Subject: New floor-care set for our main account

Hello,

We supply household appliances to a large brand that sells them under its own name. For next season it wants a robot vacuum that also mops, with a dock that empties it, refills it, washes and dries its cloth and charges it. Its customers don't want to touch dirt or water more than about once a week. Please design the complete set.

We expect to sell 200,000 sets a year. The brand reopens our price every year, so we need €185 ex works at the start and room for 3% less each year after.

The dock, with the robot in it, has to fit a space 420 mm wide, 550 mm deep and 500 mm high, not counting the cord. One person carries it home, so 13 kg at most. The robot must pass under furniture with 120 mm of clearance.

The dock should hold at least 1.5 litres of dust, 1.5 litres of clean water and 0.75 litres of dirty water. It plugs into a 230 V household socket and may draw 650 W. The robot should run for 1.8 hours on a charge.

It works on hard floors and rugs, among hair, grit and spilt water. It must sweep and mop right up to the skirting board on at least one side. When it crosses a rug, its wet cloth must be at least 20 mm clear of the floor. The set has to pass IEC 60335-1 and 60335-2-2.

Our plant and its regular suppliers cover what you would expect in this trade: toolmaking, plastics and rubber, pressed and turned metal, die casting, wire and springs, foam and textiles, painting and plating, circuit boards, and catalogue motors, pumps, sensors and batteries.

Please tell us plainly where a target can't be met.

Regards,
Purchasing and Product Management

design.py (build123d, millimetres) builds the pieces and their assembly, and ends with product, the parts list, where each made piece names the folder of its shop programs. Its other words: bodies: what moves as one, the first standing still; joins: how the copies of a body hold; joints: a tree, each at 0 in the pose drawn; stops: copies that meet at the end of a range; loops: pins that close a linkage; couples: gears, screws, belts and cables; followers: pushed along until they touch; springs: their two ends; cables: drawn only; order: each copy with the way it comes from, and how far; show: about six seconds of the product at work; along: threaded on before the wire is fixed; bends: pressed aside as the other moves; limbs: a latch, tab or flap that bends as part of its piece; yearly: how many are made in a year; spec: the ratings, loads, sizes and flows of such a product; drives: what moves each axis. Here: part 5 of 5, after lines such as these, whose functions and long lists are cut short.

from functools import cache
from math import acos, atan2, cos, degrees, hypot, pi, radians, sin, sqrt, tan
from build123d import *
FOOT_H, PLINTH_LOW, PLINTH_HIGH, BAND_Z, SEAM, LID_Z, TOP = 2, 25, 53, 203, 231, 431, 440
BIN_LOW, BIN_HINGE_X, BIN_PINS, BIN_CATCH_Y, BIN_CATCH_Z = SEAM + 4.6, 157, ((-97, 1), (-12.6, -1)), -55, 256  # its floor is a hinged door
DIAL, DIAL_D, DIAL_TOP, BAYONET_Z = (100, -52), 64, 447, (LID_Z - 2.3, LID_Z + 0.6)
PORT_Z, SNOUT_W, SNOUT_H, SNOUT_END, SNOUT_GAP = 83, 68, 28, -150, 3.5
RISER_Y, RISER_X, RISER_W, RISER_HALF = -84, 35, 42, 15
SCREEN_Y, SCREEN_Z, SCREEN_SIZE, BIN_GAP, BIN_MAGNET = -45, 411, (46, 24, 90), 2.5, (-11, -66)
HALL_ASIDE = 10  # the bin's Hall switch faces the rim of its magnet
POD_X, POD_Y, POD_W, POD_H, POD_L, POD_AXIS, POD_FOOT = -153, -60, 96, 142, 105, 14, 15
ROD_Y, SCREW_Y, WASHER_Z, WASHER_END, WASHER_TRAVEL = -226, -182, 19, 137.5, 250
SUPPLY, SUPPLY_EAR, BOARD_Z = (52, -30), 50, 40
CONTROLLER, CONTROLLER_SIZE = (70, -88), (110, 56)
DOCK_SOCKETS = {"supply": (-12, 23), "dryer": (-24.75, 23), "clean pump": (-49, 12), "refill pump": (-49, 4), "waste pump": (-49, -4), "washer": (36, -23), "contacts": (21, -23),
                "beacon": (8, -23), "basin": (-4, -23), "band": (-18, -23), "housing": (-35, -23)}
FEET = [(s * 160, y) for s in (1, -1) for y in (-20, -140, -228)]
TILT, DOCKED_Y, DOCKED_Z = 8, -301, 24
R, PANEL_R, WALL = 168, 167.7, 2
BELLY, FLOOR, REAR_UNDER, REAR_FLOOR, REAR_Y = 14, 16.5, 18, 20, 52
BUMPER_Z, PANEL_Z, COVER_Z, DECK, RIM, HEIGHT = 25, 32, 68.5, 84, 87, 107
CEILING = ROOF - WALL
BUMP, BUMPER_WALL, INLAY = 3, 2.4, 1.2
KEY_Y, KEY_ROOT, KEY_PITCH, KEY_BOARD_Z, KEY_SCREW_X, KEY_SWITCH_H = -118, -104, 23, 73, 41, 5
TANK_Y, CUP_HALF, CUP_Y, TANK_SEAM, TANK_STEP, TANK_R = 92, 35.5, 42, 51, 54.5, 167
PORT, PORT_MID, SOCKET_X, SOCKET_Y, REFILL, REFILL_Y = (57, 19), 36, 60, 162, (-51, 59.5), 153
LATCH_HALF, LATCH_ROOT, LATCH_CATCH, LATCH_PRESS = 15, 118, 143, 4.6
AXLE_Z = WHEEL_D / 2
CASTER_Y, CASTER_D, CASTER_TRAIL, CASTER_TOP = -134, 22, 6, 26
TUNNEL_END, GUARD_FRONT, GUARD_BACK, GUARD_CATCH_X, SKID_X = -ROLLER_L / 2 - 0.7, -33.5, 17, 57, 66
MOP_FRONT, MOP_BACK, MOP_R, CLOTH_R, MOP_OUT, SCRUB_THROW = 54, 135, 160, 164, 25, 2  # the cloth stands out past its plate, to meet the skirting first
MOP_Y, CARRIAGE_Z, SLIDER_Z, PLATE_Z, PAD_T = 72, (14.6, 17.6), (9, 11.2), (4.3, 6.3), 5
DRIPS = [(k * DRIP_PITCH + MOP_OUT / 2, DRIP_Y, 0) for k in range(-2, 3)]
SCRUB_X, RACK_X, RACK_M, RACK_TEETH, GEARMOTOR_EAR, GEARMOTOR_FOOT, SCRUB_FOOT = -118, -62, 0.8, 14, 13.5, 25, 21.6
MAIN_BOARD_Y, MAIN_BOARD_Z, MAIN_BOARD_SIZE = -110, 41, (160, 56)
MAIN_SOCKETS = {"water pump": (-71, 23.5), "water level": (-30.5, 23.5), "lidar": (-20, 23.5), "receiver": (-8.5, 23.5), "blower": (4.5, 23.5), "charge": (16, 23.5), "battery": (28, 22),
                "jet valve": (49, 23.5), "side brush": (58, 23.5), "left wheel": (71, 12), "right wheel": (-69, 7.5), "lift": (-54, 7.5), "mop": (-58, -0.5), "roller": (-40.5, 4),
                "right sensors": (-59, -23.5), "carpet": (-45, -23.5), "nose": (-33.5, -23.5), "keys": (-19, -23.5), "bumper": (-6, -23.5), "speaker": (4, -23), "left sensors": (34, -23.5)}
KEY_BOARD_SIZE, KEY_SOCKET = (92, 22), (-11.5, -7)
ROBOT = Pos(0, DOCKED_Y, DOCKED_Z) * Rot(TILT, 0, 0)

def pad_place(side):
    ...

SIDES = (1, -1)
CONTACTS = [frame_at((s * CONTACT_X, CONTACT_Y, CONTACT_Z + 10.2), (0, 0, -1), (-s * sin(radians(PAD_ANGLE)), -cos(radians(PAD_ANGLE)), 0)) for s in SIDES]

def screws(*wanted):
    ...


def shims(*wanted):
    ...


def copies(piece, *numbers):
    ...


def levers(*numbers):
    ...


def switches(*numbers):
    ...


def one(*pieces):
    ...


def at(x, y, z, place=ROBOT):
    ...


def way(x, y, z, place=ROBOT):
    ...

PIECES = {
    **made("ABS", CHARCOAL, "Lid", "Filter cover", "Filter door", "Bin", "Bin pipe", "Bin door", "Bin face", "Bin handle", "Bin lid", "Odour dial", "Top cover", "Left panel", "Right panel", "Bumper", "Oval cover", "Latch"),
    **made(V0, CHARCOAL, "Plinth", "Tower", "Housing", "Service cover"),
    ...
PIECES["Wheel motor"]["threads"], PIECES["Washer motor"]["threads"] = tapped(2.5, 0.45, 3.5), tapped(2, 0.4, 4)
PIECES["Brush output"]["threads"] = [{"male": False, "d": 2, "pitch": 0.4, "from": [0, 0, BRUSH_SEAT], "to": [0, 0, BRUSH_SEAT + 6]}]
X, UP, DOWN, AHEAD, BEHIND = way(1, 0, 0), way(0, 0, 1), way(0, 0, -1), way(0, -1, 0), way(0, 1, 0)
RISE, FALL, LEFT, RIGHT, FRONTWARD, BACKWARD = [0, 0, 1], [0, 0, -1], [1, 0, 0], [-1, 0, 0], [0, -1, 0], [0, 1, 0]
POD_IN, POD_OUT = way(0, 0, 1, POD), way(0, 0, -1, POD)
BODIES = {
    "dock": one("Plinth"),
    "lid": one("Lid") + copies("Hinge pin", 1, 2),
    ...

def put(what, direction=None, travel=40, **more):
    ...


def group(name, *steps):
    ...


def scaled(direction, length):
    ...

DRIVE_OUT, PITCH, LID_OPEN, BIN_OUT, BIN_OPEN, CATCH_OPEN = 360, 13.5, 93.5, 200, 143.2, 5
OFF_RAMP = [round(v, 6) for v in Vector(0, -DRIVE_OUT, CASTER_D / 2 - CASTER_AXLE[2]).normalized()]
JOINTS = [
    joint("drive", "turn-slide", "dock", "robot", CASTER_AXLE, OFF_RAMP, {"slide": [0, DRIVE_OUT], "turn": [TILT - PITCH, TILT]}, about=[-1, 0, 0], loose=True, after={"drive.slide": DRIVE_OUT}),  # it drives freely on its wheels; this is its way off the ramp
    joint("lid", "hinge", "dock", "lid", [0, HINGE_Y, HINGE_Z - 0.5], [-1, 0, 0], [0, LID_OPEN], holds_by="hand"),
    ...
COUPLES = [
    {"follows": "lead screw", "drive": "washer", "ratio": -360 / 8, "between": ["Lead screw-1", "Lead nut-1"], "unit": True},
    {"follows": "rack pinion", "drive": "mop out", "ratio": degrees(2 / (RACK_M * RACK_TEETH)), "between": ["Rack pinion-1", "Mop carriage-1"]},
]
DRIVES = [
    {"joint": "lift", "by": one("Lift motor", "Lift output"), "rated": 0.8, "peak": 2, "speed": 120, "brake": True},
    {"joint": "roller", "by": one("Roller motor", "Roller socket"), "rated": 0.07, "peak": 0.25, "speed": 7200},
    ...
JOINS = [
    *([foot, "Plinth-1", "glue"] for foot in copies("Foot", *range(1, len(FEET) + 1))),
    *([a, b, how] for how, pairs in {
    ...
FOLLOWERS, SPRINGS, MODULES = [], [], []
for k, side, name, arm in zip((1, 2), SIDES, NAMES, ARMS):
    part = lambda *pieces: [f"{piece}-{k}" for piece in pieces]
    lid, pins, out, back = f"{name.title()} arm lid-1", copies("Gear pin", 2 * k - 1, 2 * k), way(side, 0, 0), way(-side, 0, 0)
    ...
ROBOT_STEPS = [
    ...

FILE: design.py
    put("@caster", DOWN, 40), put("Caster clip-1", X, 12),
    *MODULES, put("@left module", DOWN, 80), put("@right module", DOWN, 80), put(copies("Pivot cap", 1, 2), DOWN, 30), put(screws("pivots"), DOWN, 20),
    group("last drip", put("Drip nozzle-5"), put("Barb plug-2", X, 5)),
    put("Battery socket-1", DOWN, 45), put(copies("Drip nozzle", 1, 2, 3, 4), DOWN, 15), put("@last drip", DOWN, 15), put("Level sensor-4", AHEAD, 5),
    put(one("Speaker", "Carpet sensor", "Jet valve") + copies("Cliff sensor", 1, 2, 3, 4) + copies("Sensor", 1, 2), UP, 80), *(put(switches(k), UP, 80) for k in (5, 6, 7)), put(copies("Wheel spring", 1, 2) + copies("Bumper spring", 1, 2), UP, 80),
    put(one("Roller motor", "Roller socket"), UP, 80), put(one("Brush motor", "Brush output"), UP, 80), put(one("Mop motor", "Mop output"), UP, 80), put(one("Water pump", "Outlet socket"), UP, 80),
    put(screws("roller motor", "brush motor", "rack motor", "water pump"), UP, 70),
    group("side brush", put("Brush hub-1"), put("Bristles-1", DOWN, 10)), put("@side brush", DOWN, 20), put(screws("side brush"), DOWN, 20), put("Rack pinion-1", DOWN, 20),
    group("carriage", put("Mop carriage-1"), put(["Mop motor-2", "Mop output-2"], UP, 20), put(screws("scrub motor"), UP, 45), put("Eccentric-1", DOWN, 10)),
    put("@carriage", DOWN, 60), put(shims("carriage"), DOWN, 15), put(screws("carriage"), DOWN, 20),
    group("slider", put("Scrub slider-1"), put(copies("Magnet", 1, 2), DOWN, 10)), put("@slider", DOWN, 20), put(shims("slider"), DOWN, 15), put(screws("slider"), DOWN, 20),
    group("tail", put("Tail bracket-1"), put("Tail roller-1", DOWN, 15), put("Tail pin-1", X, 20)), put("@tail", DOWN, 20), put(screws("tail"), DOWN, 20),
    put(one("Main board", "Nose sensor"), UP, 60), put(screws("main board", "nose"), UP, 60),
    group("lift", put(one("Lift motor", "Lift output")), put("Lift shaft-1", X, 180), put("Lift cam-1", X, 25), put("Lift cam-2", RIGHT, 25)), put("@lift", UP, 50), put(screws("lift motor"), UP, 50),
    group("blower", put(one("Blower", "Blower rotor")), put("Blower sleeve-1", BEHIND, 25), put("Jet duct-1", AHEAD, 15), put("Blower inlet-1", BEHIND, 10), put("Blower gasket-1", BEHIND, 10)), put("@blower", UP, 70),
    put(one("Lidar base", "Lidar head"), UP, 40), put(screws("lidar"), UP, 40), put(one("Left panel", "Right panel"), UP, 60),
    group("turret", put("Turret frame-1"), put("Turret cap-1", UP, 15)),
    group("cover", put("Top cover-1"), put("Deck-1", UP, 10), put("Top panel-1", UP, 10), put("Top badge-1", UP, 10), put("Keypad-1", DOWN, 20), put("Key board-1", DOWN, 20), put(screws("keys"), DOWN, 20),
          put("@turret", UP, 20), put(screws("turret"), DOWN, 25), put("Sensor-3", DOWN, 20), *(put(switches(k), DOWN, 20) for k in (3, 4)), put("Rear window-1", BEHIND, 15),
          *(put(f"Charge pad-{k}", way(0, 0, 1, ROBOT * pad_place(side)), 15) for k, side in zip((1, 2), SIDES))),
    put("@cover", UP, 50), put(screws("cover"), DOWN, 80),
    group("bezel", put("Bezel-1"), put("Nose lens-1", BEHIND, 10)),
    group("bumper", put("Bumper-1"), put("Bumper strip-1", DOWN, 20), put("@bezel", AHEAD, 15), put(one("Left nose window", "Right nose window"), AHEAD, 25),
          put(one("Left flank window", "Corner window", "Oval cover"), X, 30), put("Right flank window-1", RIGHT, 15)),
    put("@bumper", AHEAD, 180), put(copies("Spacer", 1, 2), DOWN, 15), put(shims("bumper"), DOWN, 15), put(screws("bumper"), DOWN, 20),
    group("roller", put("Roller core-1"), put("Roller sleeve-1", RIGHT, 155), put("Roller plug-1", X, 15), put("Roller bush-1", X, 15)),
    put("@roller", path=[scaled(X, 4.7), scaled(DOWN, 45)]), group("guard", put("Roller guard-1"), put("Squeegee-1", DOWN, 10)),
    put("@guard", DOWN, 30, turn={"at": at(0, GUARD_FRONT - 2, BELLY), "axis": RIGHT, "angle": 35}),
    put("Battery-1", DOWN, 55), put("Battery hatch-1", DOWN, 15), put(screws("hatch"), DOWN, 20),
    group("mop", put("Mop plate-1"), put(copies("Keeper", 1, 2), UP, 10), put(copies("Hook tape", 1, 2), DOWN, 10), put("Mop pad-1", DOWN, 10)), put("@mop", DOWN, 20),
    group("cup lid", put("Cup lid-1"), put("Tank vent-1", DOWN, 20), put("Refill valve-1", BEHIND, 25)),
    group("cup", put("Cup-1"), put("Flap-1", BEHIND, 10), put(copies("Socket", 1, 2), BEHIND, 35), put("@cup lid", UP, 10), put(one("Latch", "Cup hatch"), UP, 20),
          put("Cup filter-1", AHEAD, 20), put(one("Throat gasket", "Outlet valve"), AHEAD, 10)),
    put("@cup", BEHIND, 140),
]
ORDER = [
    put("Plinth-1"), put(copies("Foot", *range(1, len(FEET) + 1)), FALL, 10), group("last spray", put("Spray nozzle-1"), put("Barb plug-1", LEFT, 5)), put("@last spray", RISE, 60),
    put(["Strainer-1", "Spray nozzle-2"], RISE, 60), put("Level sensor-3", BACKWARD, 5), *(put(switches(k), RISE, 60) for k in (1, 2)), put("Cord grip-1", BACKWARD, 15),
    group("washer", put("Washer block-1"), put(one("Washer motor", "Washer output"), LEFT, 20), put(screws("washer motor"), RIGHT, 15), put(one("Lead screw", "Lead nut"), RIGHT, 15), put("Washer rod-1", RIGHT, 10),
          put("Washer carriage-1", RIGHT, 35), put(screws("lead nut"), LEFT, 20), put("Scrubber-1", UP, 15), put("Washer block-2", RIGHT, 10)),
    put("@washer", RISE, 60), put(screws("washer"), RISE, 60),
    put(copies("Dock pump", 1, 2, 3) + one("Dryer"), RISE, 60), put(screws("pumps"), RISE, 60), put(one("Supply", "Controller"), RISE, 40), put(screws("supply", "controller"), RISE, 40),
    put("Dryer duct-1", RISE, 50), put("Ramp-1", RISE, 30), put("Wash tray-1", RISE, 60),
    group("riser", put("Riser back-1"), put("Riser front-1", FRONTWARD, 10)),
    *(group(f"contact {k}", put(f"Contact holder-{k}"), put(f"Contact-{k}", way(0, 0, 1, CONTACTS[k - 1]), 15)) for k in (1, 2)),
    group("tower", put("Tower-1"), put("@riser", path=[[0, 22, 0], [0, 0, -220]]), put("Riser gasket-1", RISE, 10), put("Bay liner-1", FRONTWARD, 140), put("@contact 1", FRONTWARD, 40), put("@contact 2", FRONTWARD, 40),
          put(one("Port gasket", "Nozzle", "Beacon") + copies("Locator", 1, 2), FRONTWARD, 30)),
    put("@tower", RISE, 80), put(screws("tower"), RISE, 190),
    group("band", put("Band-1"), put(one("Badge", "Status lamp"), FRONTWARD, 15), put(copies("Valve socket", 1, 2), RISE, 30), put("Hall sensor-2", LEFT, 5)), put("@band", RISE, 40), put(screws("band"), RISE, 40),
    group("pod", put("Motor housing-1"), put("Motor mount-2", POD_OUT, POD_L + 5), put(one("Suction motor", "Suction rotor"), POD_OUT, POD_L), put("Motor mount-1", POD_OUT, 15), put("Motor cap-1", POD_OUT, 20),
          put("Filter gasket-1", POD_OUT, 20), put(one("Grommet", "Motor gasket"), POD_IN, 20)),
    put("@pod", RISE, 20), put(screws("pod"), RISE, 160),
    group("filter box", put("Filter box-1"), put("Bin gasket-2", LEFT, 10)),
    group("housing", put("Housing-1"), put("Left window frame-1", [1, -1, 0], 30), put("Right window frame-1", [-1, -1, 0], 30), put(one("Bin gasket", "Bin keeper"), LEFT, 15),
          put(one("Clean well", "Dirty well"), FALL, 200), put("@filter box", FALL, 210), put("Level sensor-1", RIGHT, 3), put("Level sensor-2", LEFT, 3), put("Hall sensor-1", FALL, 130)),
    put("@housing", RISE, 170), put(screws("housing"), RISE, 210), put("Service cover-1", RISE, 10, turn={"at": [0, 0, PLINTH_HIGH], "axis": RIGHT, "angle": 12}), put(screws("service"), BACKWARD, 20),
    put("Pre-filter-1", RISE, 60), group("filter cover", put("Filter cover-1"), put("Cover seal-1", FALL, 10)), put("@filter cover", RISE, 15),
    group("door", put("Filter door-1"), put("Exhaust filter-1", POD_IN, 15)), put("@door", POD_OUT, 30),
    group("clean tank", put("Clean tank-1"), put("Tank valve-1", FALL, 15), put("Clean tank lid-1", RISE, 30), put(one("Tank handle", "Bung"), RISE, 15)), put("@clean tank", RISE, 230),
    group("tank lid", put("Dirty tank lid-1"), put(["Tank handle-2", "Bung-2"], RISE, 15), put("Tank seal-1", FALL, 25)),
    group("dirty tank", put("Dirty tank-1"), put(["Tank valve-2", "Magnet-3"], FALL, 15), put("@tank lid", RISE, 30)), put("@dirty tank", RISE, 230),
    put("Lid-1", RISE, 15), put("Hinge pin-1", LEFT, 25), put("Hinge pin-2", RIGHT, 25),
    group("dial", put("Odour dial-1"), put("Odour cartridge-1", FALL, 20)), group("bin door", put("Bin door-1"), put("Door seal-1", RISE, 40)),
    group("bin", put("Bin-1"), put(one("Screen", "Bin magnet"), RIGHT, 100), put("Bin pipe-1", FALL, 160), put("@bin door", FALL, 40), put("Hinge pin-3", FRONTWARD, 30), put("Hinge pin-4", BACKWARD, 30),
          put("Bin face-1", LEFT, 15), put("Bin handle-1", LEFT, 35), put("Bin lid-1", RISE, 10), put("Dial gasket-1", RISE, 10), put("@dial", RISE, 40, turn={"at": [*DIAL, TOP], "axis": RISE, "angle": 90})),
    put("@bin", LEFT, BIN_OUT),
    put("Mains plug-1", RISE, 40), group("robot", *ROBOT_STEPS), put("@robot", OFF_RAMP, DRIVE_OUT),
]
STOPS = [{"joint": name, "at": value, "between": pair} for name, value, pair in (
    ("lid", LID_OPEN, one("Lid", "Housing")), ("bin door", BIN_OPEN, one("Bin door", "Bin face")), ("bumper", 0, one("Bumper strip", "Spacer")), ("bumper", BUMP, one("Bumper strip", "Spacer")),
    ("mop out", 0, one("Mop carriage", "Chassis")), ("mop out", MOP_OUT, one("Mop carriage", "Chassis")))]
ROLLED, CHOCK_OFF = degrees(DRIVE_OUT / AXLE_Z), 24


def cleaning(turns):
    return {"roller": 720 * turns, "side brush": 360 * turns, "lidar": 540 * turns, "blower": 1440 * turns}


SHOW = [
    {"move": {"washer": WASHER_TRAVEL, "suction": 1440, "lidar": 360, "lid": 70}, "seconds": 1},
    {"move": {"drive.slide": CHOCK_OFF, "left wheel": degrees(CHOCK_OFF / AXLE_Z), "right wheel": degrees(CHOCK_OFF / AXLE_Z)}, "seconds": 0.3},
    {"move": {"drive.slide": DRIVE_OUT, "drive.turn": TILT, "left wheel": ROLLED, "right wheel": ROLLED, "caster wheel": degrees(2 * DRIVE_OUT / CASTER_D), "washer": 0, "lid": 0, **cleaning(2)}, "seconds": 2.2},
    {"move": {"mop out": MOP_OUT, "scrub": 720, **cleaning(4)}, "seconds": 1.2, "steady": True},
    {"move": {"mop out": 0, "lift": 180, "drive.turn": TILT - PITCH, "lidar": 2520}, "seconds": 1},
    {"move": {"lift": 0, "drive.turn": TILT, "lidar": 2880}, "seconds": 0.8},
]
# Rails. Dock: 230 V 2.8 A from the cord, through the supply's fuse and relay, to the suction motor; 24 V 2.7 A from the supply to the controller,
#   which switches it onto the contacts through a 1.1 A fuse once it senses the robot, and makes 5 V for beacon, lamp and sensors and 3.3 V for its processor.
#   Washer motor: DRV8871 bridge, with two end switches as inputs. Three pumps, fan, heater and relay: a low-side MOSFET each.
#   Over the infrared link the robot asks for emptying, washing, drying and water, and says when its tank is full. Hall and level sensors are inputs:
#   the suction motor runs only with the bin in and with dryer and pumps off, the waste pump with the dirty tank in and not full, the wash pump while the basin isn't full.
# Robot: 14.8 V 7 A from the pack, through the main switch, a MOSFET that the power key latches; held down, that key cuts all drives off without the processors.
#   The pads feed an LT3652HV charger: 1 A, then 16.7 V until its timer ends, and only while the pack's thermistor reads 0 to 40 C.
#   The main board makes 5 V 2 A (lidar, speaker, keys) and 3.3 V 0.8 A (processors, sensors, encoders).
#   Wheels and lift: a DRV8871 bridge each, limited to 2 A; mop rack: one limited to 0.5 A. The encoders and the lift's home sensor come back in the motors' cables.
#   Roller (3.6 A stalled: VH plug, 1.5 A resettable fuse), side brush and scrub motor: a low-side MOSFET and a shunt each, by which the processor stops a jam.
#   Water pump and jet valve: a low-side MOSFET each. Blower: its own driver, with speed and tacho lines.
#   Cliff, wall, carpet and water level sensors, bump, drop and mop switches, infrared link and nose module: inputs of the motion processor. The lidar goes to the mapping processor.
PLUS, MINUS, MAINS, HOSE = ["#b3261e plastic"], ["black plastic"], ["black rubber"], ["#e6ecef rubber"]
POWER, SIGNAL = PLUS + MINUS, ["white plastic"] + MINUS  # encoder, bus and sense wires run with their pair
PLUG_HEIGHT = {"battery": 11, "roller": 11, "charge": 7, "blower": 7, "supply": 7, "dryer": 7, "contacts": 7,  # VH and XH sockets
               **dict.fromkeys(("keys", "lidar", "water level", "speaker", "left sensors", "right sensors"), 4.5)}  # ZH sockets; the others are PH


def main_socket(name, pin=0):
    x, y = MAIN_SOCKETS[name]
    return (x + pin, MAIN_BOARD_Y + y, MAIN_BOARD_Z + 1.6 + PLUG_HEIGHT.get(name, 6)), RISE


def dock_socket(name, pin=0):
    x, y = DOCK_SOCKETS[name]
    return (CONTROLLER[0] + x + pin, CONTROLLER[1] + y, BOARD_Z + 1.6 + PLUG_HEIGHT.get(name, 6)), RISE


def lead(body, d, cores, start, *rest):
    """A hose, or the cores of a cable side by side. Its ends are (place, the way out of the terminal), the last with its body if that is another one."""
    *passes, end = rest
    place, points = Pos() if body == "dock" else ROBOT, [Vector(*p) for p in (start[0], *passes, end[0])]
    runs = [(b - a).normalized() for a, b in zip(points, points[1:])]
    headings = [h.normalized() for h in (Vector(*start[1]), *(a + b for a, b in zip(runs, runs[1:])), -Vector(*end[1]))]
    bodies, aside, spread = [body] * (len(points) - 1) + [end[2] if len(end) > 2 else body], Vector(1, 0.01, 0.01), []
    for k, heading in enumerate(headings):
        aside = (aside - heading * aside.dot(heading)).normalized()
        spread.append(aside * ((d / 4 + (k in (0, len(runs)))) * (len(cores) - 1)))  # the cores part at the terminals
    return [{"d": d / len(cores), "finish": finish, "through": [[b, at(*(p + s * side), place), way(*h, place)] for b, p, s, h in zip(bodies, points, spread, headings)]} for finish, side in zip(cores, SIDES)]


CABLES = [
    *lead("robot", 6, HOSE, ((69, 31, 50), FRONTWARD), (61, -7, 47), (69, -22, 57), (83, -21, 71), (94, -4, 77), (95, 38, 66), (113, 50, 58), (138, 41, 57), ((145, 25, 57), BACKWARD)),  # blower to jet valve: 6 x 4, pushed into the duct's spigot
    *lead("robot", 3, HOSE, ((-80, 82, 30), FRONTWARD), (-76, 33, 62), ((-91, -106, 50), RISE)),  # tank to water pump
    *lead("robot", 3, HOSE, ((-101, -106, 50), RISE), (-104, -100, 62), (-112, -77, 62), (-141, -38, 61), (-136, 27, 75), (-140, 66, 16), (-138, 84, 13), (-131, 94, 13), ((-94.5, 99, 14), RIGHT)),  # water pump to drip nozzles
    *(hose for (a, y, _), (b, _, _) in zip(DRIPS, DRIPS[1:]) for hose in lead("robot", 3, HOSE, ((a + 7, y, 14), LEFT), ((b - 7, y, 14), RIGHT))),  # from nozzle to nozzle
    *lead("robot", 3, POWER, ((36, -58, 21), LEFT), ((46.5, -58, 32), FALL)),  # pack's own lead
    *lead("robot", 3, POWER, main_socket("battery"), (74, -96, 58), ((46.5, -58, 48), RISE)),  # battery
    *lead("robot", 2.5, POWER, main_socket("left wheel"), (98, -105, 57), ((132, -62, 47), RISE, "left arm")),  # left wheel
    *lead("robot", 2.5, POWER, main_socket("right wheel"), (-98, -106, 57), ((-132, -62, 47), RISE, "right arm")),  # right wheel
    *lead("robot", 2, POWER, main_socket("lift"), (-37, -96, 70), ((-44, -70, 62), LEFT)),  # lift
    *lead("robot", 2, SIGNAL, main_socket("lidar"), ((4, -56.8, 66), FRONTWARD)),  # lidar
    *lead("robot", 2, SIGNAL, main_socket("keys"), (30, -128, 66), (28, -104, 55), ((KEY_SOCKET[0], KEY_Y + KEY_SOCKET[1], KEY_BOARD_Z - 1.6 - PLUG_HEIGHT["keys"]), FALL)),  # keys, with a loop for lifting the cover
    *lead("robot", 2, SIGNAL, main_socket("nose"), ((-30, -141, 60), BACKWARD)),  # nose
    *lead("robot", 3, POWER, main_socket("blower"), (21, -77, 62), (64, -24, 64), ((61, 45, 59.6), FRONTWARD)),  # blower
    *lead("robot", 3, POWER, main_socket("roller"), (-37, -23, 59), ((-42.4, 30, 44), LEFT)),  # roller
    *lead("robot", 2, POWER, main_socket("side brush"), ((96, -110, 48), RISE)),  # side brush
    *lead("robot", 1.5, SIGNAL, main_socket("speaker"), (37, -138, 38), ((40, -116, 22.5), RISE)),  # speaker
    *lead("robot", 1.5, SIGNAL, main_socket("carpet"), (-74, -137, 41), ((-49, -110, 28.5), RISE)),  # carpet sensor
    *lead("robot", 2, POWER, main_socket("mop", -4), (-82, -66, 77), (-81, -9, 74), (-89, 1, 73), ((-62, 77.6, 58), RISE)),  # rack motor
    *lead("robot", 2, POWER, main_socket("mop"), (-78, -91, 72), (-87, 30, 69), ((-118, 72, 54.6), RISE, "mop carriage")),  # scrub motor
    *lead("robot", 1.5, SIGNAL, main_socket("mop", 4), (-74, -93, 71), (-82, -65, 69), (-86, -44, 69), (-100, 22, 65), (-106, 40, 63), (-129, 65, 39), ((-134, 76, 26.3), RISE)),  # mop switch
    *lead("robot", 2, POWER, main_socket("water pump"), ((-96, -116, 50), RISE)),  # water pump
    *lead("robot", 1.5, SIGNAL, main_socket("water level"), (-45, 4, 62), ((-47, 86.5, 66), RISE)),  # water level sensor
    *lead("robot", 1.5, POWER, main_socket("jet valve"), (67, -72, 67), (130, -43, 75), ((148, 3, 55), FRONTWARD)),  # jet valve
    *lead("robot", 1.5, SIGNAL, main_socket("receiver"), (32, -68, 59), (35, -5, 60), (37, 40, 70), ((40, 142, 75), FRONTWARD)),  # infrared link
    *lead("robot", 1.5, PLUS, main_socket("charge", -1.3), (25, -67, 60), (46, -50, 63), (76, 6, 70), (98, 65, 73), ((94.6, 130.3, 81.9), (-0.3, -0.4, -1))),  # left charging pad
    *lead("robot", 1.5, MINUS, main_socket("charge", 1.3), (-24, -51, 66), (-59, -23, 47), (-83, 27, 74), (-85, 112, 74), ((-94.6, 130.3, 81.9), (0.3, -0.4, -1))),  # right charging pad
    *lead("robot", 1.5, SIGNAL, main_socket("left sensors", -1.5), (51, -147, 47), ((57, -141, 26.5), RISE)),  # left front cliff sensor
    *lead("robot", 1.5, SIGNAL, main_socket("left sensors", 0), (68, -121, 56), (104, -101, 55), (136, -36, 55), ((149, -12, 26.5), RISE)),  # left side cliff sensor
    *lead("robot", 1.5, SIGNAL, main_socket("left sensors", 1.5), (95, -130, 52), ((143, -54.5, 56), FRONTWARD)),  # left wall sensor
    *lead("robot", 1.5, SIGNAL, main_socket("left sensors", 3), (58, -92, 56), ((85, -64, 64), RIGHT)),  # left drop switch
    *lead("robot", 1.5, SIGNAL, main_socket("right sensors", -1.5), (-56, -144, 54), ((-57, -141, 26.5), RISE)),  # right front cliff sensor
    *lead("robot", 1.5, SIGNAL, main_socket("right sensors", 0), (-102, -103, 54), (-137, -40, 59), ((-149, -12, 26.5), RISE)),  # right side cliff sensor
    *lead("robot", 1.5, SIGNAL, main_socket("right sensors", 1.5), (-64, -134, 57), (-76, -130, 59), (-107, -99, 56), (-115, -89, 58), (-120, -81, 57), (-140, -62, 56), ((-143, -54.5, 56), FRONTWARD)),  # right wall sensor
    *lead("robot", 1.5, SIGNAL, main_socket("right sensors", 3), (-76, -84, 58), ((-85, -64, 64), LEFT)),  # right drop switch
    *lead("robot", 1.5, SIGNAL, main_socket("bumper", 2), (15, -100, 69), (52, -106, 65), ((57.8, -146, 75), (-0.37, 0.93, 0))),  # left bump switch, with a loop
    *lead("robot", 1.5, SIGNAL, main_socket("bumper", -2), (-14, -96, 73), (-49, -106, 71), ((-57.8, -146, 75), (0.37, 0.93, 0))),  # right bump switch, with a loop
    *lead("dock", 4, HOSE, ((132, -190, 217), BACKWARD), (134, -162, 215), (131, -149, 188), (122, -144, 178), (12, -112, 135), (-51, -102, 87), ((-92, -95, 41), RISE)),  # clean tank to wash pump
    *lead("dock", 4, HOSE, ((126, -192, 219), (-0.6, 0.8, 0)), (122, -169, 222), (130, -155, 213), (140, -155, 187), (142, -147, 154), (-4, -106, 126), (-33, -108, 106), (-46, -102, 78), (-54, -96, 54), ((-56, -95, 41), RISE)),  # clean tank to refill pump
    *lead("dock", 4, HOSE, ((-20, -83, 41), RISE), (-57, -99, 88), (-58, -116, 139), (-130, -148, 186), (-134, -162, 215), ((-132, -190, 217), BACKWARD)),  # waste pump to dirty tank
    *lead("dock", 4, HOSE, ((0, -152, 8.6), RISE), (20, -119, 48), (-5, -104, 62), ((-20, -97, 41), RISE)),  # sump to waste pump
    *lead("dock", 4, HOSE, ((-92, -83, 41), RISE), (-87, -94, 62), (-74, -107, 64), (-51, -122, 42), ((-42, -145, 29), BACKWARD)),  # wash pump to spray nozzle
    *lead("dock", 4, HOSE, ((-35, -150, 29), LEFT), ((35, -150, 29), RIGHT)),  # joins the spray nozzles
    *lead("dock", 4, HOSE, ((-56, -83, 41), RISE), ((-51, -119, 104.2), BACKWARD)),  # refill pump to nozzle
    *lead("dock", 6, MAINS, ((20, 19, 16), LEFT), (70, 22, 6), (120, 36, 10), (146, 26, 27), (152, 4, 33.5), (152, -9, 33.5), (143, -29, 38), ((97, -38, 54), LEFT)),
    *lead("dock", 4, MAINS, ((7, -30, 58), RIGHT), (-19, -62, 124), (-23, -113, 205), (-24, -115, 238), (-25, -101, 274), (-34, -94, 284), (-52, -94, 284), (-66, -94, 284), ((-80, -89.6, 287.8), (0.8, -0.45, -0.4))),  # suction motor
    *lead("dock", 3, POWER, dock_socket("supply"), (62, -52, 77), ((70, -30, 68), RISE)),  # supply
    *lead("dock", 3, POWER, dock_socket("dryer"), ((-143, -50, 48), RISE)),  # dryer
    *lead("dock", 2, POWER, dock_socket("clean pump"), (-39, -62, 52), ((-92, -50, 41), RISE)),  # wash pump
    *lead("dock", 2, POWER, dock_socket("refill pump"), ((-56, -50, 41), RISE)),  # refill pump
    *lead("dock", 2, POWER, dock_socket("waste pump"), ((-20, -50, 41), RISE)),  # waste pump
    *lead("dock", 2, POWER, dock_socket("washer", -3), ((165, -182, 30), RISE)),  # washer motor
    *lead("dock", 1.5, SIGNAL, dock_socket("washer", 3), ((143, -160, 18), LEFT)),  # washer's left end switch
    *lead("dock", 1.5, SIGNAL, dock_socket("washer"), (82, -115, 51), (12, -126, 39), (-15, -132, 38), (-69, -144, 35), (-122, -156, 32), (-149, -159, 26), ((-143, -160, 18), RIGHT)),  # washer's right end switch
    *lead("dock", 1.5, PLUS, dock_socket("contacts", -1.3), ((107.4, -165.4, 136), (0.3, 1, -0.3))),  # left contact
    *lead("dock", 1.5, MINUS, dock_socket("contacts", 1.3), ((-107.4, -165.4, 136), (-0.3, 1, -0.3))),  # right contact
    *lead("dock", 1.5, SIGNAL, dock_socket("beacon"), ((40, -116, 124), BACKWARD)),  # beacon
    *lead("dock", 1.5, SIGNAL, dock_socket("basin"), (60, -118, 53), (57, -122, 36), (57, -123, 32), ((60, -131.8, 13), BACKWARD)),  # basin level sensor
    *lead("dock", 1.5, SIGNAL, dock_socket("band", -2), (42, -111, 111), (-27, -109, 201), (-42, -120, 233), (-25, -154, 229), ((0, -229, 208), BACKWARD)),  # lamp
    *lead("dock", 1.5, SIGNAL, dock_socket("band", 2), (54, -112, 112), (-29, -113, 195), (-46, -120, 237), (-61, -138, 231), ((-104, -156, 224), LEFT)),  # dirty tank in place
    *lead("dock", 1.5, SIGNAL, dock_socket("housing"), (42, -106, 133), (-41, -116, 234), ((51.1, -150, 250), RIGHT)),  # clean level sensor
    *lead("dock", 1.5, SIGNAL, dock_socket("housing", -3), (45, -110, 135), (-41, -116, 222), (-43, -119, 292), (-65, -143, 346), ((-89.8, -150, 395), LEFT)),  # dirty level sensor
    *lead("dock", 1.5, SIGNAL, dock_socket("housing", 3), (40, -114, 129), (-38, -118, 209), (-39, -115, 236), (-22, -89, 262), (-16, -47, 301), (-17, -35, 326), ((-15.4, SCREEN_Y + BIN_MAGNET[0] + HALL_ASIDE, 339), FALL)),  # bin in place
]
product = {
    "name": "Robot vacuum and mop with self-empty dock",
    "yearly": 200000,
    "pieces": PIECES,
    "bodies": BODIES,
    "joins": JOINS,
    "joints": JOINTS,
    "couples": COUPLES,
    "followers": FOLLOWERS,
    "loops": [{"between": ["mop", "eccentric"], "type": "slot", "at": at(SCRUB_X, MOP_Y + SCRUB_THROW, 10), "axis": UP, "along": BEHIND}],
    "stops": STOPS,
    "limbs": [{"name": "latch", "of": "Latch-1", "box": [[-LATCH_HALF - 1, LATCH_ROOT + 1, TANK_SEAM], [LATCH_HALF + 1, R + 6, RIM]], "at": at(0, LATCH_ROOT + 1, COVER_Z + 0.4), "axis": [-1, 0, 0], "range": [0, LATCH_PRESS]},
              {"name": "flap", "of": "Flap-1", "box": [[-PORT[0] / 2, 150, PORT_MID - PORT[1]], [PORT[0] / 2, R + 2, PORT_MID + 6]], "at": at(0, TANK_R + 0.2, PORT_MID + 6), "axis": X, "range": [0, 60]},
              {"name": "door catch", "of": "Bin door-1", "box": [[-8, BIN_CATCH_Y - 13, BIN_LOW], [0, BIN_CATCH_Y + 13, BIN_CATCH_Z + 10]], "at": [-2.6, BIN_CATCH_Y, BIN_LOW], "axis": FRONTWARD, "range": [0, CATCH_OPEN]},
              *({"name": f"{name} key", "of": "Keypad-1", "box": [[k * KEY_PITCH - 11, KEY_Y - 4, KEY_BOARD_Z], [k * KEY_PITCH + 11, KEY_ROOT - 1, HEIGHT]], "at": at(k * KEY_PITCH, KEY_ROOT - 1, CEILING - 0.75),
                 "axis": [1, 0, 0], "range": [0, 2]} for k, name in ((-1, "dock"), (0, "clean"), (1, "power")))],
    "bends": list(zip(levers(*range(1, 8)), ["Washer carriage-1"] * 2 + ["Bumper-1"] * 2 + one("Left arm lid", "Right arm lid") + ["Mop motor-2"]))
             + [one("Bristles", "Ramp")],
    "springs": SPRINGS,
    "drives": DRIVES,
    "cables": CABLES,
    "order": ORDER,
    "show": SHOW,
    "spec": {"size": [364, None, 446], "grams": 11620, "volts": 230, "watts": 650, "run_hours": 1.8,
             "flows": [{"of": "air", "in": at(0, 22, 38), "out": at(0, CUP_Y + 8, 40), "bore": 15}, {"of": "air", "in": [0, -128, PORT_Z], "out": [RISER_X, RISER_Y, 378], "bore": 18}]},
}
